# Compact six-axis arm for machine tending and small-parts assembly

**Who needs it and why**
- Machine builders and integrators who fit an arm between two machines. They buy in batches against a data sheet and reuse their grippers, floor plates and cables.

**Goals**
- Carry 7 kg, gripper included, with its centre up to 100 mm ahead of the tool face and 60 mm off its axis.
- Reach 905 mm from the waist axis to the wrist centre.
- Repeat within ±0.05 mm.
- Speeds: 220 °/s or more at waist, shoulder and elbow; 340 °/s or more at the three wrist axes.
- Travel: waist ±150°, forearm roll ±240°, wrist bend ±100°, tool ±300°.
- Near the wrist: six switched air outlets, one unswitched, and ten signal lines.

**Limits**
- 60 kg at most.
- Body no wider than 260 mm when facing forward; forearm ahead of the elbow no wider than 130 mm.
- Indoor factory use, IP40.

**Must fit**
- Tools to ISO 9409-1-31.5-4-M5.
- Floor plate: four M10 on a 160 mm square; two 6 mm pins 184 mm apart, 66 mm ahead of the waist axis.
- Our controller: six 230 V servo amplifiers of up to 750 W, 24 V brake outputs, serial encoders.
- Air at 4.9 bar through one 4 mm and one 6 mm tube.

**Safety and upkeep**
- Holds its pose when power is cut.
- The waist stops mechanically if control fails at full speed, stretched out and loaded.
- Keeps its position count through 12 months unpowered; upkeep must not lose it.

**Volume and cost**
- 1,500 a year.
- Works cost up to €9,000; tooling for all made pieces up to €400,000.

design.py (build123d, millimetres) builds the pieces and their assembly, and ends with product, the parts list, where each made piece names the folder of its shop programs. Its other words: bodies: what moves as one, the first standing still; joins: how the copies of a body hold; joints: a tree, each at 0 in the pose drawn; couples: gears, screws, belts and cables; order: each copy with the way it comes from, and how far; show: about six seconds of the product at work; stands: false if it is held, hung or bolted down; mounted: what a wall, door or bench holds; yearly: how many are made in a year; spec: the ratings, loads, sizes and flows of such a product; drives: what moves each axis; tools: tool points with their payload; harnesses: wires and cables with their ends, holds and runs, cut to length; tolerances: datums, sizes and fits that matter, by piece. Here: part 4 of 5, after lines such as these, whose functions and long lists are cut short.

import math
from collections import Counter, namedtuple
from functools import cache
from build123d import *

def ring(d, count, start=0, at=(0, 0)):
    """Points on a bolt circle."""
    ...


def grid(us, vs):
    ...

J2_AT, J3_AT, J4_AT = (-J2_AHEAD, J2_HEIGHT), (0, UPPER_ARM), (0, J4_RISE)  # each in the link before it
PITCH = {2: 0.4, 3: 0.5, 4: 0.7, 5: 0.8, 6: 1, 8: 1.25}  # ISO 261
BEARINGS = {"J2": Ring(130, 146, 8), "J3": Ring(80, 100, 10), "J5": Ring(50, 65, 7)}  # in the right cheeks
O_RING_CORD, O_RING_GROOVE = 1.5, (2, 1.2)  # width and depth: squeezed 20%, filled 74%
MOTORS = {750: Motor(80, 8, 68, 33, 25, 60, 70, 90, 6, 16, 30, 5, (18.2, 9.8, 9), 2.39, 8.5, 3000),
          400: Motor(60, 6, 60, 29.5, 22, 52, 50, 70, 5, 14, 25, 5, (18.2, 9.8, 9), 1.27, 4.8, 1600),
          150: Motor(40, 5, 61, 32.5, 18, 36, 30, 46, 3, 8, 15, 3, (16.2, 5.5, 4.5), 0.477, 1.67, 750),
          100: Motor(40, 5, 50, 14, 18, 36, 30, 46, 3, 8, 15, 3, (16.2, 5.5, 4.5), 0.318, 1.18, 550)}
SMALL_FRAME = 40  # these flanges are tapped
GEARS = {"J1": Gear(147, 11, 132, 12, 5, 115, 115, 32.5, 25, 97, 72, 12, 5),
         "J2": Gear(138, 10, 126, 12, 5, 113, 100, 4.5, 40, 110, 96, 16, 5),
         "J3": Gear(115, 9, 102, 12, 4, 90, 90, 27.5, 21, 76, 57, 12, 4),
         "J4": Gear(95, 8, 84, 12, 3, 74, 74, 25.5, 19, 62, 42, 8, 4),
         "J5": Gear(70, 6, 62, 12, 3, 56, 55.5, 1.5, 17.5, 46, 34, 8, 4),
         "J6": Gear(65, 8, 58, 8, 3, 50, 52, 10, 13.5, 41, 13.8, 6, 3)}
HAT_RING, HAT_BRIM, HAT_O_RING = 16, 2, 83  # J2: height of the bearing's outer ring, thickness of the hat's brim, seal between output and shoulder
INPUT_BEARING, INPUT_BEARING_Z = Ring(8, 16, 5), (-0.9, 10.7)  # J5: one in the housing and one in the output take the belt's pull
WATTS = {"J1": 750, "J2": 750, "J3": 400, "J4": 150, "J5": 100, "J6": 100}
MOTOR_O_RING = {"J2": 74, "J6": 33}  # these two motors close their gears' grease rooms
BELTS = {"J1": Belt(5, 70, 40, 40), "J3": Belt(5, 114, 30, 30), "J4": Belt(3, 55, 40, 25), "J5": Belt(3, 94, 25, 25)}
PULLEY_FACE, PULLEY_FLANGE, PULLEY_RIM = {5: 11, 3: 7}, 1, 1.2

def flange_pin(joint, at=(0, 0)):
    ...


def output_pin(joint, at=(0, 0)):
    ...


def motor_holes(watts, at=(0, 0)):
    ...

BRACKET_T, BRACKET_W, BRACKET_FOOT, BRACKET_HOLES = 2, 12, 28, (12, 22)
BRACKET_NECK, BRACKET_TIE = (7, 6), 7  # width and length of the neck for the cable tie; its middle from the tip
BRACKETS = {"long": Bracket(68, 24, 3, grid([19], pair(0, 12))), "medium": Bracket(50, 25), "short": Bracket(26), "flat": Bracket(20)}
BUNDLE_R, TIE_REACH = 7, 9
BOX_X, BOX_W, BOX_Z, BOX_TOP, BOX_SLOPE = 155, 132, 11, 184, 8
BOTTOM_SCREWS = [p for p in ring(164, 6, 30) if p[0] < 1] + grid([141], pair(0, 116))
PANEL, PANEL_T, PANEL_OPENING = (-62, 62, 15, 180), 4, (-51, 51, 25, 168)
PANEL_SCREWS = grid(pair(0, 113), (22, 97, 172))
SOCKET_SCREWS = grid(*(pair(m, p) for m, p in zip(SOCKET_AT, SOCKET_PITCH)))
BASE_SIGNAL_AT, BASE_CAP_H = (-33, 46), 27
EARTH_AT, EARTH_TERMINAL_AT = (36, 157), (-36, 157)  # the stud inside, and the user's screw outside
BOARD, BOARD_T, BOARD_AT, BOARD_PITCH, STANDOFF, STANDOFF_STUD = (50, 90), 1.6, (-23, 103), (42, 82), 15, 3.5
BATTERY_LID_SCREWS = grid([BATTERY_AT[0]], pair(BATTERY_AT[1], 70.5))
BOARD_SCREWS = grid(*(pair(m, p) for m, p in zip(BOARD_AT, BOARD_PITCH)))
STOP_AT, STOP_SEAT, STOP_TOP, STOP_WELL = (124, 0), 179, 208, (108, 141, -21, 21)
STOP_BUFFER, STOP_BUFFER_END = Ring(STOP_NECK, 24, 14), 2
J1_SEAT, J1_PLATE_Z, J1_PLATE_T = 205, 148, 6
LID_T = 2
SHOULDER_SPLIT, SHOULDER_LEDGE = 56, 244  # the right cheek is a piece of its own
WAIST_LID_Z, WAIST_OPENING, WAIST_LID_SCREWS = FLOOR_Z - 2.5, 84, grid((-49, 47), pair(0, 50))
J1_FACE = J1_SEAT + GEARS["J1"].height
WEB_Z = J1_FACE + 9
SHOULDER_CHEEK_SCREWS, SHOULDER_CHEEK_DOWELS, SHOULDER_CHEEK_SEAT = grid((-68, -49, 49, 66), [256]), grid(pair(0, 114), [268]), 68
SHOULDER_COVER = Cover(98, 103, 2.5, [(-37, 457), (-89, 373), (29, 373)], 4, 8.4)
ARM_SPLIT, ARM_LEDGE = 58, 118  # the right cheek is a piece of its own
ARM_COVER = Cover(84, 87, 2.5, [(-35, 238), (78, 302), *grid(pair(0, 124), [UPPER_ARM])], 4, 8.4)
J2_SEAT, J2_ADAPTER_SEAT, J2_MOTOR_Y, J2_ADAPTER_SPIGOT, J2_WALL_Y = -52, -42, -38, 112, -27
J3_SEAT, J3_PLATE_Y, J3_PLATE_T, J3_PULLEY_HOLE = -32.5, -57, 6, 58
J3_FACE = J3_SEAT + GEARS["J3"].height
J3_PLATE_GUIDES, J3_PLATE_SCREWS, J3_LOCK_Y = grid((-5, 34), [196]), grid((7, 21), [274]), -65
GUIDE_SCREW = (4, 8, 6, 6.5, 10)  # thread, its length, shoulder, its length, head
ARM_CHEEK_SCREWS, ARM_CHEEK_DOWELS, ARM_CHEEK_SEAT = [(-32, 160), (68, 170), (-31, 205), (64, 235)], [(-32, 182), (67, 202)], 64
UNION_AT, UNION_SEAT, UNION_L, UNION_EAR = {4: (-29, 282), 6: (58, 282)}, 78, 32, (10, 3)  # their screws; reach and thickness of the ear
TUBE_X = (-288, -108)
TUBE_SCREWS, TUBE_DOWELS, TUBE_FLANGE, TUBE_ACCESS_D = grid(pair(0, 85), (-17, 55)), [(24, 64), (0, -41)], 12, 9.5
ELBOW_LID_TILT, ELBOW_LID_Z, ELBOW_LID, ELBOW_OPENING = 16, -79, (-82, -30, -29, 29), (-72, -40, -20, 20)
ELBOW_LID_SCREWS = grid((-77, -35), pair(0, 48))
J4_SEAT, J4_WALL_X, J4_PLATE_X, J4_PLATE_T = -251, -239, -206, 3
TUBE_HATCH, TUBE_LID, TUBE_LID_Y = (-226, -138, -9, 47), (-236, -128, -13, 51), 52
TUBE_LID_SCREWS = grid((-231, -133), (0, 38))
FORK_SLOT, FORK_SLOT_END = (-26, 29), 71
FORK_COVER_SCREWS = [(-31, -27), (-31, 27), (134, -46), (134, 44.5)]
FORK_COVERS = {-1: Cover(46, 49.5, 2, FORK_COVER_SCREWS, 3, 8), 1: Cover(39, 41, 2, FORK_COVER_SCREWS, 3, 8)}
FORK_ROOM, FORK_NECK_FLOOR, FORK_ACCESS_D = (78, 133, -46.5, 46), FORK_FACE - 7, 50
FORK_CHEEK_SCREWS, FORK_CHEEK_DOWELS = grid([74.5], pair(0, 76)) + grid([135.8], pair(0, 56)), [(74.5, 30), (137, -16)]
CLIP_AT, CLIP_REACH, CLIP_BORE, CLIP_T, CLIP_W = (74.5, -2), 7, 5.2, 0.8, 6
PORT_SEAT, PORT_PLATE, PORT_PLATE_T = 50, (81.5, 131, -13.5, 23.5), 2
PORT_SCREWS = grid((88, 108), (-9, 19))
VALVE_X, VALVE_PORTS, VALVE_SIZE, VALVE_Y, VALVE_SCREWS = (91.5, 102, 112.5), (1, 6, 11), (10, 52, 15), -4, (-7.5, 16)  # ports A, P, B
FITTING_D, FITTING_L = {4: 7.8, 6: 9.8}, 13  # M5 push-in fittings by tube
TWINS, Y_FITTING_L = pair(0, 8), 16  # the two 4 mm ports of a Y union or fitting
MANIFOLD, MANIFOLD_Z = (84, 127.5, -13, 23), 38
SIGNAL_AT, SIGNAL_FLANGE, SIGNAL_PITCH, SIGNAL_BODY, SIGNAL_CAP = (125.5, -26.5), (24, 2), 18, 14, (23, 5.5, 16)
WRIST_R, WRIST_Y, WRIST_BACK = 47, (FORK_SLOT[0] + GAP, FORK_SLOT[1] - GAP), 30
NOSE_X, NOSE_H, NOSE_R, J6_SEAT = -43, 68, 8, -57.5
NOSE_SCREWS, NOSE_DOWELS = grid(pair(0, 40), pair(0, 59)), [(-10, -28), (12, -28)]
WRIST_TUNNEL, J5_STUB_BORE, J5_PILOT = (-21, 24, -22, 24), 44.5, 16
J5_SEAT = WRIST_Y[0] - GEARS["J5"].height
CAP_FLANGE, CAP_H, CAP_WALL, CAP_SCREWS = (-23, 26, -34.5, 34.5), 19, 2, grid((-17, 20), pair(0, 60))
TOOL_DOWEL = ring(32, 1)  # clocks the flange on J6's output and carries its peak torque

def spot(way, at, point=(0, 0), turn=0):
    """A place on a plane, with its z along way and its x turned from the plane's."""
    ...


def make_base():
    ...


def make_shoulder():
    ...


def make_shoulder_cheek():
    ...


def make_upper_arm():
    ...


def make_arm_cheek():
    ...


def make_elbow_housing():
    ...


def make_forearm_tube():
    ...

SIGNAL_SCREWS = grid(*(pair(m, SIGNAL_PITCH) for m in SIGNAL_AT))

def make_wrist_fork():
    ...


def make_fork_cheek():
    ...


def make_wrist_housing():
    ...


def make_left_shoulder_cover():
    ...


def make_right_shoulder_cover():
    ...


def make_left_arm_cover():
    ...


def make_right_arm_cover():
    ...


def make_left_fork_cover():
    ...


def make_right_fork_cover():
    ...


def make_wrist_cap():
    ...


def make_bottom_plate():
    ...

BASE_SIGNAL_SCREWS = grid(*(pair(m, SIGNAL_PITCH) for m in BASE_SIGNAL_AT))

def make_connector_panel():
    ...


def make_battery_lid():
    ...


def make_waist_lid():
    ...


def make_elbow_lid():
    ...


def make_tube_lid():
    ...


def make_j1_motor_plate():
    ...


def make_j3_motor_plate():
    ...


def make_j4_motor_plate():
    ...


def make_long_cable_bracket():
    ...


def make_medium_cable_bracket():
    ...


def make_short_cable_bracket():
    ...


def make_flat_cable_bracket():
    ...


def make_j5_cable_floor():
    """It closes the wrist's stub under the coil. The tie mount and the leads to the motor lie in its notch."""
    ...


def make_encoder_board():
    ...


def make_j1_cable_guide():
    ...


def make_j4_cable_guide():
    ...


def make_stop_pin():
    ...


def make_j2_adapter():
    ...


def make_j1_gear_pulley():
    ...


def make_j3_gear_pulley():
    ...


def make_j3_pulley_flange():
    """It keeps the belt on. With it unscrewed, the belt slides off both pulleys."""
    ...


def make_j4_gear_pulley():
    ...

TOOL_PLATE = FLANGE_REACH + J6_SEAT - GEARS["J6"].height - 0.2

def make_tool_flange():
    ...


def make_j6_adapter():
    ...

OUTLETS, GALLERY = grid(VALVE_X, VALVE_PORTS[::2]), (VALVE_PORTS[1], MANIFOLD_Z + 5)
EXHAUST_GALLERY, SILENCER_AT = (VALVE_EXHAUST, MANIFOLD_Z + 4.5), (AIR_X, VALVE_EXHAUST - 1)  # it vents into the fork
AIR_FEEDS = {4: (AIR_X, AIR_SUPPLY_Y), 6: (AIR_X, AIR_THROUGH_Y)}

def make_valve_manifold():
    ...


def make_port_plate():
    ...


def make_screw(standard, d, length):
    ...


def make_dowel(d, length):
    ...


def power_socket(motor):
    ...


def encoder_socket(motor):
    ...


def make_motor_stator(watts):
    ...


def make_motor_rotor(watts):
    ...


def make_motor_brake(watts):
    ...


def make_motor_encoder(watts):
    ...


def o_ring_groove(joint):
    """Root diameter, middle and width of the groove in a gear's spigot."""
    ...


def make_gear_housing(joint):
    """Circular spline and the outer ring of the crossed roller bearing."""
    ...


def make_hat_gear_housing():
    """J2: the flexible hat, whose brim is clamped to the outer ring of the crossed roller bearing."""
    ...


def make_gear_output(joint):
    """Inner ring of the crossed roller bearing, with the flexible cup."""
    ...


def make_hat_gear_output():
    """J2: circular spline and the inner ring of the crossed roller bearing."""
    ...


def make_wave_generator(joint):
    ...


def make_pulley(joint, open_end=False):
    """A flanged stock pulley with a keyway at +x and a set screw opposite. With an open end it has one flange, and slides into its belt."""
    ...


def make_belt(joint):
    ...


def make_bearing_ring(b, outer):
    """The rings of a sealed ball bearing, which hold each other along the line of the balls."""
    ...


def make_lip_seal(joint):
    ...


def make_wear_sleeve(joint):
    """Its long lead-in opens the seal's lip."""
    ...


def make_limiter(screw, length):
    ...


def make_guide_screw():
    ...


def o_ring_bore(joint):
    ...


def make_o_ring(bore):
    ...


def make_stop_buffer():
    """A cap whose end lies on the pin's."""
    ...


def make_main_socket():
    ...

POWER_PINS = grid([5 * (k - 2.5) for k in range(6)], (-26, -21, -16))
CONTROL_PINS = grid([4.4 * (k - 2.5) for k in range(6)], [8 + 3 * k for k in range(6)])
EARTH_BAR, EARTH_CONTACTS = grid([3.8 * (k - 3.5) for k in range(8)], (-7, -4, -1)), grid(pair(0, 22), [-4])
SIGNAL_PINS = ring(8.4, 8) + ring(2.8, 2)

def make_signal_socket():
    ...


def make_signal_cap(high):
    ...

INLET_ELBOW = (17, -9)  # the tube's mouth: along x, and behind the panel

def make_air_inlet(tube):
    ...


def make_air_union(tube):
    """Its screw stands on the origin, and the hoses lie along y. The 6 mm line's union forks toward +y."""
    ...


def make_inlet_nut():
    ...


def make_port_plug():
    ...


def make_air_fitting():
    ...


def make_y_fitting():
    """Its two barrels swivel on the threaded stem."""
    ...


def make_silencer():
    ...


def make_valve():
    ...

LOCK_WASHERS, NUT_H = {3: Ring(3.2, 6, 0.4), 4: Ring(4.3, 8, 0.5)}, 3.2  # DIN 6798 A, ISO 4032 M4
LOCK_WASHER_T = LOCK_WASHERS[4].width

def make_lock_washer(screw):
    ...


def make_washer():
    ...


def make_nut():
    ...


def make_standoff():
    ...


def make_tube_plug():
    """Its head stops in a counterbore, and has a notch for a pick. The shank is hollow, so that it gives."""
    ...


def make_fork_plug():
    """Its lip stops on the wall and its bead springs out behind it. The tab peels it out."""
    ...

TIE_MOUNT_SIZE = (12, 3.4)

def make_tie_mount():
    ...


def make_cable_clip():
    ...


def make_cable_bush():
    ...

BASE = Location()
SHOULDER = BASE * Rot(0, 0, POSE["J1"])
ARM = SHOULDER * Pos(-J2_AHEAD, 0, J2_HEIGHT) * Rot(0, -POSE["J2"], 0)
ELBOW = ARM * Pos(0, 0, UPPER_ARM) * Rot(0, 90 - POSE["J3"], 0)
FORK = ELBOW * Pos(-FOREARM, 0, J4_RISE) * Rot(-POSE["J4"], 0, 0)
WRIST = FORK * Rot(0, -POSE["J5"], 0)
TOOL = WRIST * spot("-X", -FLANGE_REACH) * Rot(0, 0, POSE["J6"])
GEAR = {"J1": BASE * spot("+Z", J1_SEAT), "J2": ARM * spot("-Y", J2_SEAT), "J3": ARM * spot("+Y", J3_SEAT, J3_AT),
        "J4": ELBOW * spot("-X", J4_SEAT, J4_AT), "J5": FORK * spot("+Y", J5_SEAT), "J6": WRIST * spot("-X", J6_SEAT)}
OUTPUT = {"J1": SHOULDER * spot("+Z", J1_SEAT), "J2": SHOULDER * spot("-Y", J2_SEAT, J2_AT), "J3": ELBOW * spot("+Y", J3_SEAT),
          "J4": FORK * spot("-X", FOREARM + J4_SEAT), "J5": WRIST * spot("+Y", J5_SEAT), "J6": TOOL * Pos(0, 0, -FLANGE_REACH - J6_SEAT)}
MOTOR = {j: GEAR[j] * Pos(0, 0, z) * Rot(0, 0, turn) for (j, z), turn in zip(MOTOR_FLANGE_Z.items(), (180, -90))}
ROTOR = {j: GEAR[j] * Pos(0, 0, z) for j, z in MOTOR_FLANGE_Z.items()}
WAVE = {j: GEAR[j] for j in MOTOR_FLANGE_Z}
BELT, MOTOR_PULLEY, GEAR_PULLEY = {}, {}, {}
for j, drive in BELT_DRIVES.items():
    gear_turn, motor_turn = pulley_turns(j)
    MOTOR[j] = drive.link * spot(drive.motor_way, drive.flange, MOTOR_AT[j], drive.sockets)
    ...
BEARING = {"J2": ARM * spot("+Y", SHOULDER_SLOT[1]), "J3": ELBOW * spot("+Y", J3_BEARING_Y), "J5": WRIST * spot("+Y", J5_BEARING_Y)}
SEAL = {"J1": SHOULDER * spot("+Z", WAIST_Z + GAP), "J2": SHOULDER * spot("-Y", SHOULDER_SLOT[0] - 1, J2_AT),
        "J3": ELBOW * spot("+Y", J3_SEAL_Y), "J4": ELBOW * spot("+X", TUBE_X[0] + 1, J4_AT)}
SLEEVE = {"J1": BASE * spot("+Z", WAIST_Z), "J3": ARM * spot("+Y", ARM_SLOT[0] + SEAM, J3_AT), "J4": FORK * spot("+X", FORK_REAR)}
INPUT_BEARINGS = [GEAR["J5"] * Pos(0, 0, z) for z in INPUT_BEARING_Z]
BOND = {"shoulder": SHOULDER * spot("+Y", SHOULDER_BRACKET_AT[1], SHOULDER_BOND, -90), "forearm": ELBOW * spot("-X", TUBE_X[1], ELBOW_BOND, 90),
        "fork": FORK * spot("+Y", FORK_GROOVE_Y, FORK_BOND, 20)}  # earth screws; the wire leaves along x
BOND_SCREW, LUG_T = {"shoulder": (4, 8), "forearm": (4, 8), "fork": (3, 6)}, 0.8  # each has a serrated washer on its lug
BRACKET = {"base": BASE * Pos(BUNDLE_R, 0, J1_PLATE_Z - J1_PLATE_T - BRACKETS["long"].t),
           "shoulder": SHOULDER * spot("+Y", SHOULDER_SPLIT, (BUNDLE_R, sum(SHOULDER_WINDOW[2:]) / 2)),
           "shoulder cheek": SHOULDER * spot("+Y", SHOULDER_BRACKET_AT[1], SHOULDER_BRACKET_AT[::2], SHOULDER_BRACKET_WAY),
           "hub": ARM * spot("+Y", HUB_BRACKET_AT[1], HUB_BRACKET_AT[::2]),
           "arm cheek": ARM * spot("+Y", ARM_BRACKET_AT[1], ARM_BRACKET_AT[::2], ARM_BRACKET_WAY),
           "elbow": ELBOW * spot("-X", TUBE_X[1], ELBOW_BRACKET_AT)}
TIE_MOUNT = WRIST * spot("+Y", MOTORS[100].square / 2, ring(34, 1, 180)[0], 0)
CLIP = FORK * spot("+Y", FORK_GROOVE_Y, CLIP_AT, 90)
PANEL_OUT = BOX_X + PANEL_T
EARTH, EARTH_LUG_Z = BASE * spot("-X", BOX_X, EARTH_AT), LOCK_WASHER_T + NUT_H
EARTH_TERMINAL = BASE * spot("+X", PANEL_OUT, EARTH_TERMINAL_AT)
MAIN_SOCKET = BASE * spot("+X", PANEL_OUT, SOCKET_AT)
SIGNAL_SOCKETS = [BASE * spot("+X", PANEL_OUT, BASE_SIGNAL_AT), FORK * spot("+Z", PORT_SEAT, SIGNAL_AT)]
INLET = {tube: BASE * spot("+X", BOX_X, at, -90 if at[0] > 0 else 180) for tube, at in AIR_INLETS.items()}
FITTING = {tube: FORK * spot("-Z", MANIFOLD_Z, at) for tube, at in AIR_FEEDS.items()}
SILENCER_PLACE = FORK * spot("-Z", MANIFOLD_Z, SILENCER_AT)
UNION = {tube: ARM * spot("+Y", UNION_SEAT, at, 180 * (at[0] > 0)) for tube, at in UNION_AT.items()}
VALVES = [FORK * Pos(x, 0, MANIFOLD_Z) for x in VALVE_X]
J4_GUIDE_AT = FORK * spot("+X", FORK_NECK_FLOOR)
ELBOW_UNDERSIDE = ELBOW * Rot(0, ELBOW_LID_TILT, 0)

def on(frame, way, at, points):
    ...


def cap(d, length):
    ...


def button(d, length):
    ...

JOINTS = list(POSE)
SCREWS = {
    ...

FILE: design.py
    "J6 adapter": ("wrist", cap(3, 20), on(WRIST, "-X", J6_SEAT, NOSE_SCREWS)),
    **{f"{body} earth": (body, button(*size), on(BOND[body], "+Z", LUG_T + LOCK_WASHERS[size[0]].width, [(0, 0)])) for body, size in BOND_SCREW.items()},
    "earth terminal": ("base", button(4, 6), on(EARTH_TERMINAL, "+Z", LOCK_WASHER_T, [(0, 0)])),
    "tube": ("forearm", cap(5, 20), on(ELBOW, "-X", TUBE_X[1] - TUBE_FLANGE, TUBE_SCREWS)),
    "shoulder cheek": ("shoulder", cap(6, 25), on(SHOULDER, "+Y", SHOULDER_CHEEK_SEAT, SHOULDER_CHEEK_SCREWS)),
    "arm cheek": ("upper arm", cap(6, 16), on(ARM, "+Y", ARM_CHEEK_SEAT, ARM_CHEEK_SCREWS)),
    "fork cheek": ("fork", cap(3, 16), on(FORK, "+Y", FORK_COVERS[1].seam, FORK_CHEEK_SCREWS)),
    "left shoulder cover": ("shoulder", cap(4, 12), on(SHOULDER, "-Y", -SHOULDER_COVER.seat, SHOULDER_COVER.screws)),
    "right shoulder cover": ("shoulder", cap(4, 12), on(SHOULDER, "+Y", SHOULDER_COVER.seat, SHOULDER_COVER.screws)),
    "left arm cover": ("upper arm", cap(4, 10), on(ARM, "-Y", -ARM_COVER.seat, ARM_COVER.screws)),
    "right arm cover": ("upper arm", cap(4, 10), on(ARM, "+Y", ARM_COVER.seat, ARM_COVER.screws)),
    "left fork cover": ("fork", cap(3, 10), on(FORK, "-Y", -FORK_COVERS[-1].seat, FORK_COVER_SCREWS)),
    "right fork cover": ("fork", cap(3, 8), on(FORK, "+Y", FORK_COVERS[1].seat, FORK_COVER_SCREWS)),
    "wrist cap": ("wrist", cap(3, 8), on(WRIST, "+X", WRIST_BACK + CAP_WALL, CAP_SCREWS)),
    "bottom plate": ("base", button(4, 8), on(BASE, "-Z", BOX_Z - LID_T, BOTTOM_SCREWS)),
    "waist lid": ("shoulder", button(3, 8), on(SHOULDER, "+Z", WAIST_LID_Z + LID_T, WAIST_LID_SCREWS)),
    "elbow lid": ("forearm", button(3, 8), on(ELBOW_UNDERSIDE, "-Z", ELBOW_LID_Z - LID_T, ELBOW_LID_SCREWS)),
    "tube lid": ("forearm", button(3, 8), on(ELBOW, "+Y", TUBE_LID_Y + LID_T, TUBE_LID_SCREWS)),
    "panel": ("base", cap(4, 10), on(BASE, "+X", PANEL_OUT, PANEL_SCREWS)),
    "main socket": ("base", cap(4, 10), on(BASE, "+X", PANEL_OUT + 5, SOCKET_SCREWS)),
    "base signal socket": ("base", button(3, 6), on(BASE, "+X", PANEL_OUT + SIGNAL_FLANGE[1], BASE_SIGNAL_SCREWS)),
    "fork signal socket": ("fork", button(3, 6), on(FORK, "+Z", PORT_SEAT + SIGNAL_FLANGE[1], SIGNAL_SCREWS)),
    "battery lid": ("base", button(3, 6), on(BASE, "+X", PANEL_OUT + LID_T, BATTERY_LID_SCREWS)),
    "board": ("base", button(3, 6), on(BASE, "-X", BOX_X - STANDOFF - BOARD_T, BOARD_SCREWS)),
    "port plate": ("fork", cap(3, 12), on(FORK, "+Z", PORT_SEAT + PORT_PLATE_T, PORT_SCREWS)),
    "valves": ("fork", cap(2, 20), on(FORK, "-Z", MANIFOLD_Z - VALVE_SIZE[2], grid(VALVE_X, VALVE_SCREWS))),
    "gallery plugs": ("fork", ("ISO4026", 4, 4), on(FORK, "-X", MANIFOLD[0], [GALLERY, EXHAUST_GALLERY])),
    "cable clip": ("fork", button(3, 6), on(CLIP, "+Z", 2 * CLIP_T, [(0, 0)])),
    "unions": ("upper arm", button(3, 8), on(ARM, "+Y", UNION_SEAT + UNION_EAR[1], UNION_AT.values())),
    "base bracket": ("base", button(4, 8), on(BRACKET["base"], "-Z", 0, BRACKETS["long"].holes)),
    **{f"{name} bracket": (body, button(4, length), on(BRACKET[name], "+Z", BRACKET_T, grid(BRACKET_HOLES, [0])))
       for name, body, length in (("shoulder", "shoulder", 8), ("shoulder cheek", "shoulder", 8), ("hub", "upper arm", 8), ("arm cheek", "upper arm", 6), ("elbow", "forearm", 8))},
}
# the piece that they are pressed into: body, dowel, places
DOWELS = {
    "Shoulder-1": ("shoulder", ("ISO2338", 6, 16), on(SHOULDER, "+Y", SHOULDER_SPLIT - 8, SHOULDER_CHEEK_DOWELS)),
    "Upper arm-1": ("upper arm", ("ISO2338", 6, 16), on(ARM, "+Y", ARM_SPLIT - 9, ARM_CHEEK_DOWELS)),
    "Elbow housing-1": ("forearm", ("ISO2338", 6, 16), on(ELBOW, "-X", TUBE_X[1] + 8, TUBE_DOWELS)),
    "Wrist fork-1": ("fork", ("ISO2338", 3, 10), on(FORK, "+Y", FORK_SLOT[1] - 5, FORK_CHEEK_DOWELS)),
    "Wrist housing-1": ("wrist", ("ISO2338", 3, 10), on(WRIST, "-X", NOSE_X + 5, NOSE_DOWELS)),
    "Tool flange-1": ("flange", ("ISO2338", 3, 8), on(TOOL, "-Z", 5 - TOOL_PLATE, TOOL_DOWEL)),
}
# the dowels that clock the gears: the piece that each is pressed into, body, dowel, place
PINS = {
    "J1 gear dowel": ("Base-1", "base", ("ISO2338", 4, 10), on(BASE, "+Z", J1_SEAT - 5, flange_pin("J1"))),
    "J1 output dowel": ("Shoulder-1", "shoulder", ("ISO2338", 4, 10), on(SHOULDER, "-Z", J1_FACE + 5, output_pin("J1"))),
    "J2 gear dowel": ("Upper arm-1", "upper arm", ("ISO2338", 4, 24), on(ARM, "-Y", J2_ADAPTER_SEAT + 8, flange_pin("J2"))),
    "J2 output dowel": ("Shoulder-1", "shoulder", ("ISO2338", 4, 10), on(SHOULDER, "+Y", -SHOULDER_COVER.seam, output_pin("J2", J2_AT))),
    "J3 gear dowel": ("Upper arm-1", "upper arm", ("ISO2338", 4, 10), on(ARM, "+Y", J3_SEAT - 5, flange_pin("J3", J3_AT))),
    "J3 output dowel": ("Elbow housing-1", "forearm", ("ISO2338", 4, 10), on(ELBOW, "-Y", J3_FACE + 5, output_pin("J3"))),
    "J4 gear dowel": ("Forearm tube-1", "forearm", ("ISO2338", 4, 10), on(ELBOW, "-X", J4_SEAT + 5, flange_pin("J4", J4_AT))),
    "J4 output dowel": ("Wrist fork-1", "fork", ("ISO2338", 4, 10), on(FORK, "+X", FORK_NECK_FLOOR, output_pin("J4"))),
    "J5 gear dowel": ("Wrist fork-1", "fork", ("ISO2338", 3, 8), on(FORK, "-Y", J5_SEAT + GEARS["J5"].flange + 4, flange_pin("J5"))),
    "J5 output dowel": ("Wrist housing-1", "wrist", ("ISO2338", 3, 8), on(WRIST, "-Y", WRIST_TUNNEL[0], output_pin("J5"))),
}
FASTENERS = {**SCREWS, **DOWELS, **{use: pin[1:] for use, pin in PINS.items()}}
# screw and length of the limiters in each plastic cover
LIMITERS = {**{f"{hand} {link} cover": (cover.screw, cover.seat - cover.seam) for hand, side in (("left", -1), ("right", 1))
               for link, cover in (("shoulder", SHOULDER_COVER), ("arm", ARM_COVER), ("fork", FORK_COVERS[side]))}, "wrist cap": (3, CAP_WALL)}
STANDARDS = {"ISO4762": "Cap screw M", "ISO7380": "Button screw M", "ISO10642": "Countersunk screw M", "ISO4026": "Set screw M", "ISO2338": "Dowel "}


def fastener_name(kind):
    return f"{STANDARDS[kind[0]]}{kind[1]}x{kind[2]}"


def fasteners(*kind):
    """All copies of one screw or dowel, in the order of the tables."""
    shape = make_dowel(*kind[1:]) if kind[0] == "ISO2338" else make_screw(*kind)
    return [place * shape for _, own, places in FASTENERS.values() if own == kind for place in places]


def fastener_copies(use):
    _, kind, places = FASTENERS[use]
    before = sum(len(p) for _, own, p in list(FASTENERS.values())[:list(FASTENERS).index(use)] if own == kind)
    return [f"{fastener_name(kind)}-{before + k + 1}" for k in range(len(places))]


def limiter_places(size):
    return [(cover, place * Pos(0, 0, -size[1])) for cover, own in LIMITERS.items() if own == size for place in SCREWS[cover][2]]


def limiters(*size):
    shape = make_limiter(*size)
    return [place * shape for _, place in limiter_places(size)]


def limiter_copies(cover):
    size = LIMITERS[cover]
    return [f"Limiter M{size[0]}x{size[1]}-{k}" for k, (own, _) in enumerate(limiter_places(size), 1) if own == cover]


def motor_parts(watts, shape, places=MOTOR):
    return [places[j] * shape for j in JOINTS if WATTS[j] == watts]


if __name__ == "__main__":
    flat_bracket, open_pulley = make_flat_cable_bracket(), make_pulley("J4", open_end=True)
    assembly = Compound(children=[
        BASE * make_base(),  # Base-1
        BASE * Pos(0, 0, BOX_Z - LID_T) * make_bottom_plate(),  # Bottom plate-1
        BASE * spot("+X", BOX_X) * make_connector_panel(),  # Connector panel-1
        BASE * spot("+X", PANEL_OUT) * make_battery_lid(),  # Battery lid-1
        BASE * spot("-X", BOX_X - STANDOFF, BOARD_AT, 180) * make_encoder_board(),  # Encoder board-1
        BASE * Pos(0, 0, J1_PLATE_Z - J1_PLATE_T) * make_j1_motor_plate(),  # J1 motor plate-1
        BASE * Pos(*STOP_AT, STOP_SEAT) * make_stop_pin(),  # Stop pin-1
        BASE * Pos(*STOP_AT, STOP_TOP) * make_stop_buffer(),  # Stop buffer-1
        SHOULDER * make_shoulder(),  # Shoulder-1
        SHOULDER * make_shoulder_cheek(),  # Shoulder cheek-1
        SHOULDER * make_left_shoulder_cover(),  # Left shoulder cover-1
        SHOULDER * make_right_shoulder_cover(),  # Right shoulder cover-1
        SHOULDER * Pos(0, 0, WAIST_LID_Z) * make_waist_lid(),  # Waist lid-1
        SHOULDER * spot("-Z", WEB_Z) * make_j1_cable_guide(),  # J1 cable guide-1
        ARM * make_upper_arm(),  # Upper arm-1
        ARM * make_arm_cheek(),  # Arm cheek-1
        ARM * make_left_arm_cover(),  # Left arm cover-1
        ARM * make_right_arm_cover(),  # Right arm cover-1
        ARM * spot("+Y", J2_SEAT) * make_j2_adapter(),  # J2 adapter-1
        ARM * spot("-Y", J3_PLATE_Y + J3_PLATE_T) * make_j3_motor_plate(),  # J3 motor plate-1
        ELBOW * make_elbow_housing(),  # Elbow housing-1
        ELBOW_UNDERSIDE * Pos(0, 0, ELBOW_LID_Z - LID_T) * make_elbow_lid(),  # Elbow lid-1
        ELBOW * make_forearm_tube(),  # Forearm tube-1
        ELBOW * spot("-Y", TUBE_LID_Y + LID_T) * make_tube_lid(),  # Tube lid-1
        ELBOW * spot("+X", J4_PLATE_X) * make_j4_motor_plate(),  # J4 motor plate-1
        FORK * make_wrist_fork(),  # Wrist fork-1
        FORK * make_fork_cheek(),  # Fork cheek-1
        FORK * make_left_fork_cover(),  # Left fork cover-1
        FORK * make_right_fork_cover(),  # Right fork cover-1
        FORK * make_valve_manifold(),  # Valve manifold-1
        FORK * Pos(0, 0, PORT_SEAT) * make_port_plate(),  # Port plate-1
        J4_GUIDE_AT * make_j4_cable_guide(),  # J4 cable guide-1
        WRIST * make_wrist_housing(),  # Wrist housing-1
        WRIST * make_wrist_cap(),  # Wrist cap-1
        WRIST * spot("-Y", MOTORS[100].square / 2 + LID_T) * make_j5_cable_floor(),  # J5 cable floor-1
        WRIST * make_j6_adapter(),  # J6 adapter-1
        TOOL * make_tool_flange(),  # Tool flange-1
        BRACKET["base"] * make_long_cable_bracket(),  # Long cable bracket-1
        BRACKET["elbow"] * make_medium_cable_bracket(),  # Medium cable bracket-1
        BRACKET["shoulder"] * make_short_cable_bracket(),  # Short cable bracket-1
        *[BRACKET[name] * flat_bracket for name in ("shoulder cheek", "arm cheek", "hub")],  # Flat cable bracket
        GEAR["J1"] * make_gear_housing("J1"),  # J1 gear housing-1
        OUTPUT["J1"] * make_gear_output("J1"),  # J1 gear output-1
        WAVE["J1"] * make_wave_generator("J1"),  # J1 wave generator-1
        GEAR["J2"] * make_hat_gear_housing(),  # J2 gear housing-1
        OUTPUT["J2"] * make_hat_gear_output(),  # J2 gear output-1
        WAVE["J2"] * make_wave_generator("J2"),  # J2 wave generator-1
        GEAR["J3"] * make_gear_housing("J3"),  # J3 gear housing-1
        OUTPUT["J3"] * make_gear_output("J3"),  # J3 gear output-1
        WAVE["J3"] * make_wave_generator("J3"),  # J3 wave generator-1
        GEAR["J4"] * make_gear_housing("J4"),  # J4 gear housing-1
        OUTPUT["J4"] * make_gear_output("J4"),  # J4 gear output-1
        WAVE["J4"] * make_wave_generator("J4"),  # J4 wave generator-1
        GEAR["J5"] * make_gear_housing("J5"),  # J5 gear housing-1
        OUTPUT["J5"] * make_gear_output("J5"),  # J5 gear output-1
        WAVE["J5"] * make_wave_generator("J5"),  # J5 wave generator-1
        *[place * make_bearing_ring(INPUT_BEARING, outer=False) for place in INPUT_BEARINGS],  # J5 input bearing inner ring
        *[place * make_bearing_ring(INPUT_BEARING, outer=True) for place in INPUT_BEARINGS],  # J5 input bearing outer ring
        GEAR["J6"] * make_gear_housing("J6"),  # J6 gear housing-1
        OUTPUT["J6"] * make_gear_output("J6"),  # J6 gear output-1

        WAVE["J6"] * make_wave_generator("J6"),  # J6 wave generator-1
        *motor_parts(750, make_motor_stator(750)),  # Motor 750 W stator
        *motor_parts(750, make_motor_rotor(750), ROTOR),  # Motor 750 W rotor
        *motor_parts(750, make_motor_brake(750)),  # Motor 750 W brake
        *motor_parts(750, make_motor_encoder(750)),  # Motor 750 W encoder
        *motor_parts(400, make_motor_stator(400)),  # Motor 400 W stator
        *motor_parts(400, make_motor_rotor(400), ROTOR),  # Motor 400 W rotor
        *motor_parts(400, make_motor_brake(400)),  # Motor 400 W brake
        *motor_parts(400, make_motor_encoder(400)),  # Motor 400 W encoder
        *motor_parts(150, make_motor_stator(150)),  # Motor 150 W stator
        *motor_parts(150, make_motor_rotor(150), ROTOR),  # Motor 150 W rotor
        *motor_parts(150, make_motor_brake(150)),  # Motor 150 W brake
        *motor_parts(150, make_motor_encoder(150)),  # Motor 150 W encoder
        *motor_parts(100, make_motor_stator(100)),  # Motor 100 W stator
        *motor_parts(100, make_motor_rotor(100), ROTOR),  # Motor 100 W rotor
        *motor_parts(100, make_motor_brake(100)),  # Motor 100 W brake
        *motor_parts(100, make_motor_encoder(100)),  # Motor 100 W encoder
        GEAR_PULLEY["J1"] * make_j1_gear_pulley(),  # J1 gear pulley-1
        GEAR_PULLEY["J3"] * make_j3_gear_pulley(),  # J3 gear pulley-1
        GEAR_PULLEY["J4"] * make_j4_gear_pulley(),  # J4 gear pulley-1
        MOTOR_PULLEY["J1"] * make_pulley("J1"),  # Pulley 40 teeth-1
        MOTOR_PULLEY["J3"] * make_pulley("J3", open_end=True),  # Open pulley 30 teeth-1
        GEAR_PULLEY["J3"] * Pos(0, 0, PULLEY_FLANGE + PULLEY_FACE[BELTS["J3"].pitch]) * make_j3_pulley_flange(),  # J3 pulley flange-1
        MOTOR_PULLEY["J5"] * make_pulley("J5"),  # Pulley 25 teeth-1
        *[place * open_pulley for place in (MOTOR_PULLEY["J4"], GEAR_PULLEY["J5"] * Rot(180, 0, 0))],  # Open pulley 25 teeth
        BELT["J1"] * make_belt("J1"),  # J1 belt-1
        BELT["J3"] * make_belt("J3"),  # J3 belt-1
        BELT["J4"] * make_belt("J4"),  # J4 belt-1
        BELT["J5"] * make_belt("J5"),  # J5 belt-1
        BEARING["J2"] * make_bearing_ring(BEARINGS["J2"], outer=False),  # J2 bearing inner ring-1
        BEARING["J2"] * make_bearing_ring(BEARINGS["J2"], outer=True),  # J2 bearing outer ring-1
        BEARING["J3"] * make_bearing_ring(BEARINGS["J3"], outer=False),  # J3 bearing inner ring-1
        BEARING["J3"] * make_bearing_ring(BEARINGS["J3"], outer=True),  # J3 bearing outer ring-1
        BEARING["J5"] * make_bearing_ring(BEARINGS["J5"], outer=False),  # J5 bearing inner ring-1
        BEARING["J5"] * make_bearing_ring(BEARINGS["J5"], outer=True),  # J5 bearing outer ring-1
        SEAL["J1"] * make_lip_seal("J1"),  # J1 lip seal-1
        SEAL["J2"] * make_lip_seal("J2"),  # J2 lip seal-1
        SEAL["J3"] * make_lip_seal("J3"),  # J3 lip seal-1
        SEAL["J4"] * make_lip_seal("J4"),  # J4 lip seal-1
        SLEEVE["J1"] * make_wear_sleeve("J1"),  # J1 wear sleeve-1
        SLEEVE["J3"] * make_wear_sleeve("J3"),  # J3 wear sleeve-1
        SLEEVE["J4"] * make_wear_sleeve("J4"),  # J4 wear sleeve-1
        OUTPUT["J2"] * Pos(0, 0, GEARS["J2"].height - O_RING_GROOVE[1] / 2) * make_o_ring(HAT_O_RING),  # J2 output O ring-1
        GEAR["J2"] * Pos(0, 0, o_ring_groove("J2")[1]) * make_o_ring(o_ring_bore("J2")),  # J2 O ring-1
        GEAR["J6"] * Pos(0, 0, o_ring_groove("J6")[1]) * make_o_ring(o_ring_bore("J6")),  # J6 O ring-1
        MOTOR["J2"] * Pos(0, 0, O_RING_GROOVE[1] / 2) * make_o_ring(MOTOR_O_RING["J2"]),  # J2 motor O ring-1
        MOTOR["J6"] * Pos(0, 0, O_RING_GROOVE[1] / 2) * make_o_ring(MOTOR_O_RING["J6"]),  # J6 motor O ring-1
        *[place * make_washer() for place in on(MOTOR["J3"], "-Z", -MOTORS[400].flange, motor_holes(400)) + on(ARM, "-Y", J3_LOCK_Y, J3_PLATE_SCREWS)],  # Washer
        *[place * make_guide_screw() for place in on(ARM, "+Y", J3_PLATE_Y, J3_PLATE_GUIDES)],  # Guide screw
        *limiters(3, 2),  # Limiter M3x2
        *limiters(3, 3.5),  # Limiter M3x3.5
        *limiters(4, 3),  # Limiter M4x3
        *limiters(4, 5),  # Limiter M4x5
        *[place * make_port_plug() for place in on(FORK, "+Z", PORT_SEAT, OUTLETS + [AIR_FEEDS[6]])],  # Port plug
        BASE * spot("+X", PANEL_OUT, EARTH_AT) * make_screw(*button(4, 12)),  # Earth stud-1
        *[place * make_lock_washer(4) for place in (EARTH, EARTH_TERMINAL, *(BOND[body] * Pos(0, 0, LUG_T) for body in ("shoulder", "forearm")))],  # Earth lock washer
        BOND["fork"] * Pos(0, 0, LUG_T) * make_lock_washer(3),  # Small lock washer-1
        *[EARTH * Pos(0, 0, z) * make_nut() for z in (LOCK_WASHER_T, EARTH_LUG_Z + LUG_T)],  # Earth nut
        MAIN_SOCKET * make_main_socket(),  # Main socket-1
        *[place * make_signal_socket() for place in SIGNAL_SOCKETS],  # Signal socket
        SIGNAL_SOCKETS[0] * make_signal_cap(BASE_CAP_H),  # Long signal cap-1
        SIGNAL_SOCKETS[1] * make_signal_cap(SIGNAL_CAP[2]),  # Signal cap-1
        INLET[4] * make_air_inlet(4),  # Air inlet 4 mm-1
        INLET[6] * make_air_inlet(6),  # Air inlet 6 mm-1
        *[place * Pos(0, 0, PANEL_T) * make_inlet_nut() for place in INLET.values()],  # Inlet nut
        FITTING[4] * make_air_fitting(),  # Air fitting 4 mm-1
        FITTING[6] * make_y_fitting(),  # Air Y fitting-1
        SILENCER_PLACE * make_silencer(),  # Silencer-1
        UNION[4] * make_air_union(4),  # Air union 4 mm-1
        UNION[6] * make_air_union(6),  # Air Y union-1
        *[place * make_valve() for place in VALVES],  # Solenoid valve
        *[place * make_standoff() for place in on(BASE, "-X", BOX_X, BOARD_SCREWS)],  # Standoff
        *[place * make_tube_plug() for place in on(ELBOW, "-X", TUBE_X[0], TUBE_SCREWS)],  # Tube plug
        FORK * spot("-X", FORK_SLOT_END) * make_fork_plug(),  # Fork plug-1
        J4_GUIDE_AT * make_cable_bush(),  # Cable bush-1
        CLIP * make_cable_clip(),  # Cable clip-1
        TIE_MOUNT * make_tie_mount(),  # Tie mount-1
        *fasteners("ISO10642", 4, 10),  # Countersunk screw M4x10
        *fasteners("ISO2338", 3, 8),  # Dowel 3x8
        *fasteners("ISO2338", 3, 10),  # Dowel 3x10
        *fasteners("ISO2338", 4, 10),  # Dowel 4x10
        *fasteners("ISO2338", 4, 24),  # Dowel 4x24
        *fasteners("ISO2338", 6, 16),  # Dowel 6x16
        *fasteners("ISO4026", 3, 4),  # Set screw M3x4
        *fasteners("ISO4026", 4, 4),  # Set screw M4x4
        *fasteners("ISO4026", 4, 8),  # Set screw M4x8
        *fasteners("ISO4762", 2, 20),  # Cap screw M2x20
        *fasteners("ISO4762", 3, 8),  # Cap screw M3x8
        *fasteners("ISO4762", 3, 10),  # Cap screw M3x10
        *fasteners("ISO4762", 3, 12),  # Cap screw M3x12
        *fasteners("ISO4762", 3, 16),  # Cap screw M3x16
        *fasteners("ISO4762", 3, 18),  # Cap screw M3x18
        *fasteners("ISO4762", 3, 20),  # Cap screw M3x20
        *fasteners("ISO4762", 4, 10),  # Cap screw M4x10
        *fasteners("ISO4762", 4, 12),  # Cap screw M4x12
        *fasteners("ISO4762", 4, 16),  # Cap screw M4x16
        *fasteners("ISO4762", 4, 20),  # Cap screw M4x20
        *fasteners("ISO4762", 5, 12),  # Cap screw M5x12
        *fasteners("ISO4762", 5, 16),  # Cap screw M5x16
        *fasteners("ISO4762", 5, 20),  # Cap screw M5x20
        *fasteners("ISO4762", 5, 30),  # Cap screw M5x30
        *fasteners("ISO4762", 6, 14),  # Cap screw M6x14
        *fasteners("ISO4762", 6, 16),  # Cap screw M6x16
        *fasteners("ISO4762", 6, 25),  # Cap screw M6x25
        *fasteners("ISO7380", 3, 6),  # Button screw M3x6
        *fasteners("ISO7380", 3, 8),  # Button screw M3x8
        *fasteners("ISO7380", 3, 12),  # Button screw M3x12
        *fasteners("ISO7380", 4, 6),  # Button screw M4x6
        *fasteners("ISO7380", 4, 8),  # Button screw M4x8
    ])


# ================================================================ wiring
# The amplifiers, the brake outputs and the two-channel stop circuit sit in the controller's cabinet; all of these come in by the main socket.
#   230 V three-phase from one amplifier for each motor: J1 and J2 4.4 A (AWG18), J3 2.8 A (AWG20), J4 1.5 A, J5 and J6 1 A (AWG24); peaks are 3.5 times that.
#   Each motor's phases lie in a jacketed cable of their own, whose earthed screen parts them from the low-voltage wires.
#   24 V, 0.3 A from one output for each brake: without it, as after an emergency stop, springs close the brakes.
#   5 V, 0.6 A for the six encoders, fused on the encoder board, whose three 3.6 V lithium cells keep their turn counts.
#   Each encoder has its own RS-485 pair, whose screen goes from the encoder's case through the board to the main socket's earth bar.
#   24 V, 15 mA for each of the six valve coils. The ten user lines run from the base's signal socket to the one on the fork.
#   Protective earth goes from the earth bar to the panel, to each motor's frame, and to a screw on the shoulder, the elbow and the fork.
def point(frame, x=0, y=0, z=0):
    return [round(v, 3) for v in (frame * Pos(x, y, z)).position]


def heading(frame, x=0, y=0, z=1):
    return [round(v, 6) for v in ((frame * Pos(x, y, z)).position - frame.position).normalized()]


def motor_copy(joint, part):
    return f"Motor {WATTS[joint]} W {part}-{[j for j in JOINTS if WATTS[j] == WATTS[joint]].index(joint) + 1}"


def end(copy, by, frame, at, out, row=(1, 0, 0), **words):
    return {"on": copy, "by": by, "at": point(frame, *at), "out": heading(frame, *out), "row": heading(frame, *row), **words}


def solder_cups(copy, frame, z, rows, **words):
    return end(copy, "solder", frame, (0, 0, z), (0, 0, -1), pins={f"{row}{k}": point(frame, *pin, z) for row, pins in rows.items() for k, pin in enumerate(pins, 1)}, **words)


def hold(frame, at, along, **words):
    return {**words, "at": point(frame, *at), "along": heading(frame, *along)}


def tie(place, copy, along=None, inside=False):
    length = BRACKETS[copy.split()[0].lower()].leg - BRACKET_TIE
    if copy.startswith("Flat"):
        return hold(BRACKET[place], (-length, 0, BRACKET_T + TIE_REACH), along or (1, 0, 0), tie=copy)
    return hold(BRACKET[place], (BRACKET_T + TIE_REACH if inside else -TIE_REACH, 0, -length), along or (0, 0, 1), tie=copy)


def lead(frame, *points):
    return [point(frame, *p) for p in points]


def coil(frame, centre, *marks):
    """Points on a spiral about an axis along y, through marks of (angle, radius, y)."""
    stations = [marks[0]]
    for first, last in zip(marks, marks[1:]):
        count = round(abs(last[0] - first[0]) / 45)
        stations += [[a + (b - a) * (k + 1) / count for a, b in zip(first, last)] for k in range(count)]
    return [point(frame, x, y, z) for angle, radius, y in stations for x, z in ring(2 * radius, 1, angle, centre)]


def encoder_nets(joint):
    return ["+5V", "GND", "VBAT", "SCREEN", f"SD{joint[1]}_A", f"SD{joint[1]}_B"]


ENCODER_HEADERS = {"J1": ["+5V_IN", "GND"] + [net for j in JOINTS for net in encoder_nets(j)[3:]],
                   "J2": [net for j in JOINTS[1:] for net in encoder_nets(j)], "J3": encoder_nets("J1")}  # on the encoder board
# One harness for each sub-assembly. Housings that can't pass the hollow shafts go on after threading.
LAID_AFTER = {"Body": "@panel", "Forearm": "Waist lid-1", "Signal lead": "Signal socket-2", "Wrist": "Fork cheek-1"}
ENDS = {name: {} for name in LAID_AFTER}
ENDS["Body"] = {
    "main": solder_cups("Main socket-1", MAIN_SOCKET, 8, {"P": POWER_PINS, "C": CONTROL_PINS, "E": EARTH_BAR}),
    "user_in": solder_cups("Signal socket-1", SIGNAL_SOCKETS[0], -8, {"": SIGNAL_PINS}, after="Signal socket-1"),
    "earth": end("Earth stud-1", "ring M4", BASE, (BOX_X - EARTH_LUG_Z, *EARTH_AT), (0, 0, -1), (-1, 0, 0), after="Earth nut-1"),
    **{name: {"board": "Encoder board-1", "ref": ref} for name, ref in (("uplink", "J1"), ("board_arm", "J2"), ("board_base", "J3"))}}
ENDS["Signal lead"]["user_out"] = solder_cups("Signal socket-2", SIGNAL_SOCKETS[1], -8, {"": SIGNAL_PINS})
for k, place in enumerate(VALVES, 1):
    ENDS["Forearm"][f"valve{k}"] = end(f"Solenoid valve-{k}", "JST ZH 3", place, (0, VALVE_Y + VALVE_SIZE[1] / 2, -VALVE_SIZE[2] / 2), (0, 1, 0), keyed="numbered sleeves", after="@valves")
UNION_COPY = {4: "Air union 4 mm-1", 6: "Air Y union-1"}
HOSES = {"4": (4, 0), "6a": (6, TWINS[0]), "6b": (6, TWINS[1])}  # the forearm's three: their line, and their port's place beside its axis


def union_port(tube, up, aside=0):
    side = up if UNION_AT[tube][0] > 0 else -up
    return end(UNION_COPY[tube], "fitting", UNION[tube], (UNION_EAR[0] + aside, side * UNION_L / 2, FITTING_D[tube] / 2 + 1), (0, side, 0))


for tube, place in INLET.items():
    ENDS["Body"][f"inlet{tube}"] = end(f"Air inlet {tube} mm-1", "fitting", place, (INLET_ELBOW[0], 0, INLET_ELBOW[1]), (1, 0, 0), (0, 1, 0), after="Inlet nut-1")
    ENDS["Body"][f"union{tube}"] = union_port(tube, -1)
for hose, (tube, aside) in HOSES.items():
    fitting, mouth = ("Air Y fitting-1", Y_FITTING_L) if aside else ("Air fitting 4 mm-1", FITTING_L)
    ENDS["Forearm"][f"air{hose}"] = end(fitting, "fitting", FITTING[tube], (0, aside, mouth), (0, 0, 1), after="@valves")
    ENDS["Forearm"][f"union{hose}"] = union_port(tube, 1, aside)
for body, place in BOND.items():
    casting, screw = {"shoulder": "Shoulder cheek-1", "forearm": "Elbow housing-1", "fork": "Fork cheek-1"}[body], fastener_copies(f"{body} earth")[0]
    ENDS["Body" if body == "shoulder" else "Forearm"][f"{body}_earth"] = end(casting, f"ring M{BOND_SCREW[body][0]}", place, (0, 0, 0), (1, 0, 0), (0, 0, 1), after=screw)
for j, name, words in (("J1", "Body", {}), ("J2", "Body", {}), ("J3", "Body", {}), ("J4", "Forearm", {"after": "@tube"}),
                       ("J5", "Forearm", {"after": "@J5 motor", "fitted_in_place": True}), ("J6", "Wrist", {"after": motor_copy("J6", "stator")})):
    m = MOTORS[WATTS[j]]
    for use, part, plug, (x, z) in (("power", "brake", "JST PA 7" if m.square == SMALL_FRAME else "Mini-Fit 2x4", power_socket(m)), ("encoder", "encoder", "JST PH 6", encoder_socket(m))):
        ENDS[name][f"{j}_{use}"] = end(motor_copy(j, part), plug, MOTOR[j], (x, 0, z), (1, 0, 0), (0, 1, 0), keyed="housing colour and numbered sleeves", **words)
# Plug pairs: the two harnesses, housing, link, place, the way that the second harness leaves, and the row
PAIRS = {"power": ("Body", "Forearm", "Micro-Fit 2x9", "upper arm", (2, 89, 285), (0, 0, 1), (1, 0, 0)),
         "feedback": ("Body", "Forearm", "DF11 2x9", "upper arm", (28, 89, 285), (0, 0, 1), (1, 0, 0)),
         "control": ("Body", "Forearm", "DF11 2x13", "upper arm", (14, 78, 268), (0, 0, 1), (1, 0, 0)),
         "user": ("Forearm", "Signal lead", "DF11 2x5", "fork", (102, -27, 10), (1, 0, 0), (0, 0, 1)),
         "wrist_power": ("Forearm", "Wrist", "JST PA 7", "fork", (108, -4, 10), (-1, 0, 0), (0, 0, 1)),
         "wrist_feedback": ("Forearm", "Wrist", "JST PH 6", "fork", (108, 4, 10), (-1, 0, 0), (0, 0, 1))}
for plug, (first, second, housing, body, at, out, row) in PAIRS.items():
    frame = ARM if body == "upper arm" else FORK
    for name, other, side in ((first, second, -1), (second, first, 1)):
        ENDS[name][plug] = {"by": housing, "body": body, "at": point(frame, *at), "out": heading(frame, *(side * v for v in out)), "row": heading(frame, *row),
                            "mates": f"{other}.{plug}", "keyed": "housing colour and numbered sleeves", "fitted_in_place": (name, body) == ("Forearm", "fork")}

WIRES, CABLES, TAKEN = {name: [] for name in ENDS}, {name: [] for name in ENDS}, Counter()


def contact(harness, plug, net):
    """The next free contact of a plug. The main socket has rows for earth, power and control."""
    row = "" if plug != "main" else "E" if net in ("PE", "SCREEN") else "P" if net[-2:] in ("_U", "_V", "_W") else "C"
    TAKEN[harness, plug, row] += 1
    return f"{row}{TAKEN[harness, plug, row]}"


def stretches(way):
    """The harness between each two plugs of a way."""
    return [(next(name for name, ends in ENDS.items() if a in ends and b in ends), a, b) for a, b in zip(way, way[1:])]


def wire(way, net, gauge, colour, amps):
    """A fine-stranded single wire. Within the body every earth wire is AWG18."""
    for name, a, b in stretches(way):
        size = 18 if (net, name) == ("PE", "Body") else gauge
        WIRES[name].append([net, f"{a}.{contact(name, a, net)}", f"{b}.{contact(name, b, net)}", f"AWG{size} PTFE flex 600 V {colour}", amps])


def cable(way, kind, d, cores=()):
    for name, a, b in stretches(way):
        pinned = [[net, contact(name, a, net), contact(name, b, net), *core] for net, *core in cores]
        CABLES[name].append({"kind": kind, "d": d, "from": a, "to": b, **({"cores": pinned} if cores else {})})


PHASES = {750: (0.82, 4.3, 4.4), 400: (0.52, 3.7, 2.8), 150: (0.2, 2.9, 1.5), 100: (0.2, 2.9, 1)}  # mm2, diameter of the cable, amps
SCREEN = ("SCREEN", "bare 0.08 mm2", 0)  # its drain wire
wire(["main", "earth"], "PE", 18, "green-yellow", 0)
for net, colour in (("+5V_IN", "red"), ("GND", "black")):
    wire(["main", "uplink"], net, 24, colour, 0.6)
for n, j in enumerate(JOINTS, 1):
    section, d, amps = PHASES[WATTS[j]]
    to_motor = [*["wrist_power"] * (n == 6), f"{j}_power"]
    power, brake = (["main", *[plug] * (n > 3), *to_motor] for plug in ("power", "control"))
    feedback = ["board_arm" if n > 1 else "board_base", *["feedback"] * (n > 3), *["wrist_feedback"] * (n == 6), f"{j}_encoder"]
    cable(power, f"3x{section} screened torsion-rated PTFE robot cable, 600 V", d,
          [*((f"{j}_{phase}", colour, amps) for phase, colour in zip("UVW", ("red", "white", "black"))), ("SCREEN", "bare", 0)])
    wire(power, "PE", 22, "green-yellow", 0)
    for net, colour in (("BRAKE", "yellow"), ("BRAKE_RETURN", "blue")):
        wire(brake, f"{j}_{net}", 24, colour, 0.3)
    for net, colour, load in zip(encoder_nets(j), ("red", "black", "brown"), (0.1, 0.1, 0.01)):
        wire(feedback, net, 28, colour, load)
    for way in (["main", "uplink"], feedback):
        cable(way, "2x0.08 screened twisted-pair torsion-rated robot cable", 1.8, [SCREEN, *zip(encoder_nets(j)[4:], ("blue", "violet"), (0.02, 0.02))])
for body in BOND:
    wire(["main", *["power"] * (body != "shoulder"), f"{body}_earth"], "PE", 18, "green-yellow", 0)
for k, net in grid((1, 2, 3), ("A", "COMMON", "B")):
    wire(["main", "control", f"valve{k}"], f"VALVE{k}_{net}", 28, "orange", 0.02)
for k in range(1, len(SIGNAL_PINS) + 1):
    wire(["user_in", "control", "user", "user_out"], f"USER{k}", 26, "white", 0.5)
for tube in INLET:
    cable([f"inlet{tube}", f"union{tube}"], f"torsion-rated soft PU robot hose, {tube} mm", tube)
for hose in HOSES:
    cable([f"union{hose}", f"air{hose}"], "torsion-rated soft PU robot hose, 4 mm", 4)

HOLDS = {
    "Body": {"inlets": hold(BASE, (135, 10, 100), (-0.2, 0, -1)), "panel": hold(BASE, (128, 26, 44), (-0.4, 0.7, -0.6)),
             "box": hold(BASE, (88, 46, 29), (-1, 0, 0)), "pedestal": hold(BASE, (44, 50, 36), (-1, 0, 0.35)),
             "base": tie("base", "Long cable bracket-1", (0, -1, 0.4)), "shoulder": tie("shoulder", "Short cable bracket-1"), "shoulder_cheek": tie("shoulder cheek", "Flat cable bracket-1"),
             "hub": tie("hub", "Flat cable bracket-3", (1, 0.2, 0)), "J2_branch": hold(ARM, (-26, 28, 66), (0.3, -0.35, 1)),
             "arm": hold(ARM, (0, 22, 115), (0.4, 0.3, 1)), "plugs": hold(ARM, (14, 68, 196), (0, 0.35, 1))},
    "Forearm": {"arm_cheek": tie("arm cheek", "Flat cable bracket-2"), "elbow": tie("elbow", "Medium cable bracket-1", (0, 2, 1), inside=True),
                "fork": hold(J4_GUIDE_AT, (0, 0, 4.5), (0, 0, 1), by="Cable bush-1", after="Cable bush-1")},
    "Signal lead": {},
    "Wrist": {"fork_cheek": hold(CLIP, (CLIP_REACH, 0, CLIP_BORE / 2 + CLIP_T), (0, 1, 0), by="Cable clip-1", after="Cable clip-1"),
              "wrist": hold(TIE_MOUNT, (0, 0, TIE_MOUNT_SIZE[1] + CLIP_BORE / 2), (0, 1, 0), tie="Tie mount-1")}}
# Over J1 to J4 the wires and hoses lie loose and greased in a braided sleeve, so that each of them twists by itself.
RUNS = {
    "Body": [
        ["main", 52, "panel"], ["user_in", 75, "panel"], ["uplink", 72, "panel"], ["board_arm", 105, "box"], ["board_base", 125, "box"],
        ["inlet4", 135, *lead(BASE, (135, -48, 143), (128, -28, 123)), "inlets"], ["inlet6", 42, "inlets"], ["earth", 66, "inlets"],
        {"via": ["inlets", 62, "panel", 52, "box", 46, "pedestal", 90, "base"], "cover": "ties"},
        ["pedestal", 105, *lead(BASE, (0, 25, 50)), "J1_power"], ["pedestal", 85, "J1_encoder"],
        # J1's slack lies in one wide turn in the front of the pedestal.
        {"via": ["base", 500, *lead(BASE, (-12, -40, 88), (-42, -56, 86), (-72, -20, 82), (-68, 30, 84), (-38, 52, 96), (-10, 26, 120), (0, 0, 160), (0, -3, 225)), "shoulder"], "cover": "braid"},
        {"via": ["shoulder", 130, *lead(SHOULDER, (-14, 86, 276), (-24, 94, 310)), "shoulder_cheek"], "cover": "braid"}, ["shoulder_cheek", 50, "shoulder_earth"],
        # Over J2 the bundle winds and unwinds like a clock spring, round the end of the motor.
        {"via": ["shoulder_cheek", 392, *coil(SHOULDER, J2_AT, (-10, 47, 99), (250, 44, 76), (400, 40, 76)), "hub"], "cover": "braid"},
        {"via": ["hub", 82, *lead(ARM, (-31, 56, 39)), "J2_branch", 59, "arm", 99, "plugs"], "cover": "braid"},
        ["J2_branch", 115, *lead(ARM, (-48, 14, 40), (-64, 22, 4)), "J2_power"], ["J2_branch", 100, *lead(ARM, (-48, 45, 26), (-50, 62, 10)), "J2_encoder"],
        ["arm", 85, "J3_power"], ["arm", 105, "J3_encoder"],
        ["plugs", 86, "power"], ["plugs", 92, "feedback"], ["plugs", 70, "control"], ["plugs", 85, "union4"], ["plugs", 85, "union6"]],
    "Forearm": [
        ["power", 65, "arm_cheek"], ["feedback", 70, "arm_cheek"], ["control", 85, "arm_cheek"], ["union4", 72, "arm_cheek"], ["union6a", 68, "arm_cheek"], ["union6b", 63, "arm_cheek"],
        # Over J3 the bundle twists in an S through the middle of the stub.
        {"via": ["arm_cheek", 298, *lead(ARM, (10, 91, 415), (0, 60, 448)), *lead(ELBOW, (0, 35, 0), (-20, 12, 14)), "elbow"], "cover": "braid"},
        # J4's twist spreads over one wide turn inside the elbow and the straight run down the tube.
        {"via": ["elbow", 596, *lead(ELBOW, (-68, 28, -14), (-38, 30, -50), (15, 30, -50), (53, 22, -2), (8, 12, 50), (-60, 5, 44), (-140, 1, 26), (-205, *J4_AT)), "fork"], "cover": "braid"},
        ["elbow", 150, *lead(ELBOW, (-82, 12, 8), (-122, 4, 24), (-128, -12, 56)), "J4_power"], ["elbow", 125, *lead(ELBOW, (-73, 10, 3), (-76, -14, 14), (-84, -30, 42)), "J4_encoder"],
        ["elbow", 84, *lead(ELBOW, (-85, 8, 0)), "forearm_earth"],
        ["fork", 48, "air4"], ["fork", 55, "air6a"], ["fork", 49, "air6b"], ["fork", 85, *lead(FORK, (115, 16, 16)), "J5_power"], ["fork", 78, *lead(FORK, (118, 25, 8)), "J5_encoder"],
        *(["fork", 112 - 8 * k, *lead(FORK, (124, 24, 6), (x, 36, 18)), f"valve{k}"] for k, x in enumerate(VALVE_X, 1)),
        ["fork", 95, *lead(FORK, (120, -12, 10), (90, -14, 10)), "user"], ["fork", 49, "wrist_power"], ["fork", 50, "wrist_feedback"],
        ["fork", 95, *lead(FORK, (120, 24, 10), (92, 40, 6)), "fork_earth"]],
    "Signal lead": [["user", 45, "user_out"]],
    "Wrist": [
        ["wrist_power", 64, "fork_cheek"], ["wrist_feedback", 58, "fork_cheek"],
        # J5 has a coil of two turns in the wrist's stub, round the cover's drum.
        ["fork_cheek", 358, *coil(FORK, (0, 0), (-90, 21, 41.5), (-315, 22, 40), (-495, 19.5, 27), (-835, 19.5, 26)), "wrist"],
        ["wrist", 80, *lead(WRIST, (-7, 19, 26), (0, 10, 39)), "J6_power"], ["wrist", 74, *lead(WRIST, (-3, 17, 27), (14, 6, 31)), "J6_encoder"]]}
HARNESSES = [{"name": name, "after": step, "ends": ENDS[name], "holds": HOLDS[name], "runs": RUNS[name], "wires": WIRES[name], "cables": CABLES[name]} for name, step in LAID_AFTER.items()]


# ================================================================ pieces
def made(material, finish, *names):
    return {name: {"folder": name.lower().replace(" ", "_"), "material": material, "finish": finish} for name in names}


def bought(name, material, finish, grams, threads=()):
    return {"bought": name, "material": material, "finish": finish, "grams": round(grams, 1 if grams > 0.1 else 2), **({"threads": threads} if threads else {})}


def threads(d, top, bottom, points=((0, 0),), male=False, pitch=None):
    return [{"male": male, "d": d, "pitch": pitch or PITCH[d], "from": [u, v, top], "to": [u, v, bottom]} for u, v in points]


WHITE, BLACK = "#f2f2f0 paint", "#2b2b2d paint"
PIECES = {
    # The castings are heat treated to T6 before they are machined.
    **made("aluminium A356", WHITE, "Base", "Shoulder", "Shoulder cheek", "Upper arm", "Arm cheek", "Elbow housing", "Forearm tube", "Wrist fork", "Fork cheek"),
    **made("aluminium A356", BLACK, "Wrist housing"),
    **made("PC-ABS V0", "#f2f2f0 plastic", *(f"{hand} {link} cover" for link in ("shoulder", "arm", "fork") for hand in ("Left", "Right"))),
    **made("PC-ABS V0", "#2b2b2d plastic", "Wrist cap"),
    **made("aluminium 5052-H32", WHITE, "Connector panel", "Waist lid", "Elbow lid", "Tube lid"),
    **made("aluminium 5052-H32", BLACK, "Port plate"),
    **made("mild steel S235", "zinc steel", "Bottom plate", "J1 motor plate", "J3 motor plate", "J4 motor plate", *(f"{kind.title()} cable bracket" for kind in BRACKETS)),
    **made("aluminium 6061-T6", "anodised aluminium", "J1 gear pulley", "J3 gear pulley", "J4 gear pulley", "Valve manifold"),
    **made("aluminium 6061-T6", BLACK, "J6 adapter"),
    **made("steel C45", "blackened steel", "J2 adapter", "Tool flange"),
    **made("acetal (POM)", "white plastic", "J1 cable guide", "J4 cable guide"),
    **made("FR4", "green", "Encoder board"),
    **made("aluminium 5052-H32", WHITE, "Battery lid"),
    **made("aluminium 5052-H32", "anodised aluminium", "J5 cable floor"),
    **made("mild steel S235", "zinc steel", "Stop pin", "J3 pulley flange"),  # the pin is of hot-rolled bar, which stays soft
    "Stop buffer": bought("urethane buffer cap {1} x {0} x {2}, 95 Shore A".format(*STOP_BUFFER), "TPU", "#303030 plastic", 4.2),
    "Guide screw": bought("shoulder screw 6 x 6.5, M4", "alloy steel", "blackened steel", 4.5, threads(GUIDE_SCREW[0], 0, -GUIDE_SCREW[1], male=True)),
    "J2 output O ring": {"bought": f"ORING {HAT_O_RING}x{O_RING_CORD}", "material": "rubber NBR"},
    **{f"Limiter M{d}x{length}": bought(f"knurled compression limiter for M{d}, {length} long", "brass", "nickel", 0.02 * d * length) for d, length in LIMITERS.values()},
    "Main socket": bought("heavy-duty bulkhead socket, size 10 B, modular: 18 power contacts 400 V 10 A, 36 control contacts 50 V 4 A, earth bar on two leading contacts", "aluminium", "grey paint", 190),
    "Signal socket": bought("circular flange socket, 10 contacts, 60 V 3 A", "zinc", "black paint", 18, threads(18, SIGNAL_CAP[1], SIGNAL_CAP[2] - 2, male=True, pitch=1)),
    **{name: bought(f"{name.lower()} M18x1 for a circular socket", "PA6", "black plastic", grams, threads(18, SIGNAL_CAP[1], SIGNAL_CAP[2] - 2, pitch=1))
       for name, grams in (("Signal cap", 2.5), ("Long signal cap", 4))},
    "Earth stud": {"bought": "ISO7380 M4x12"},
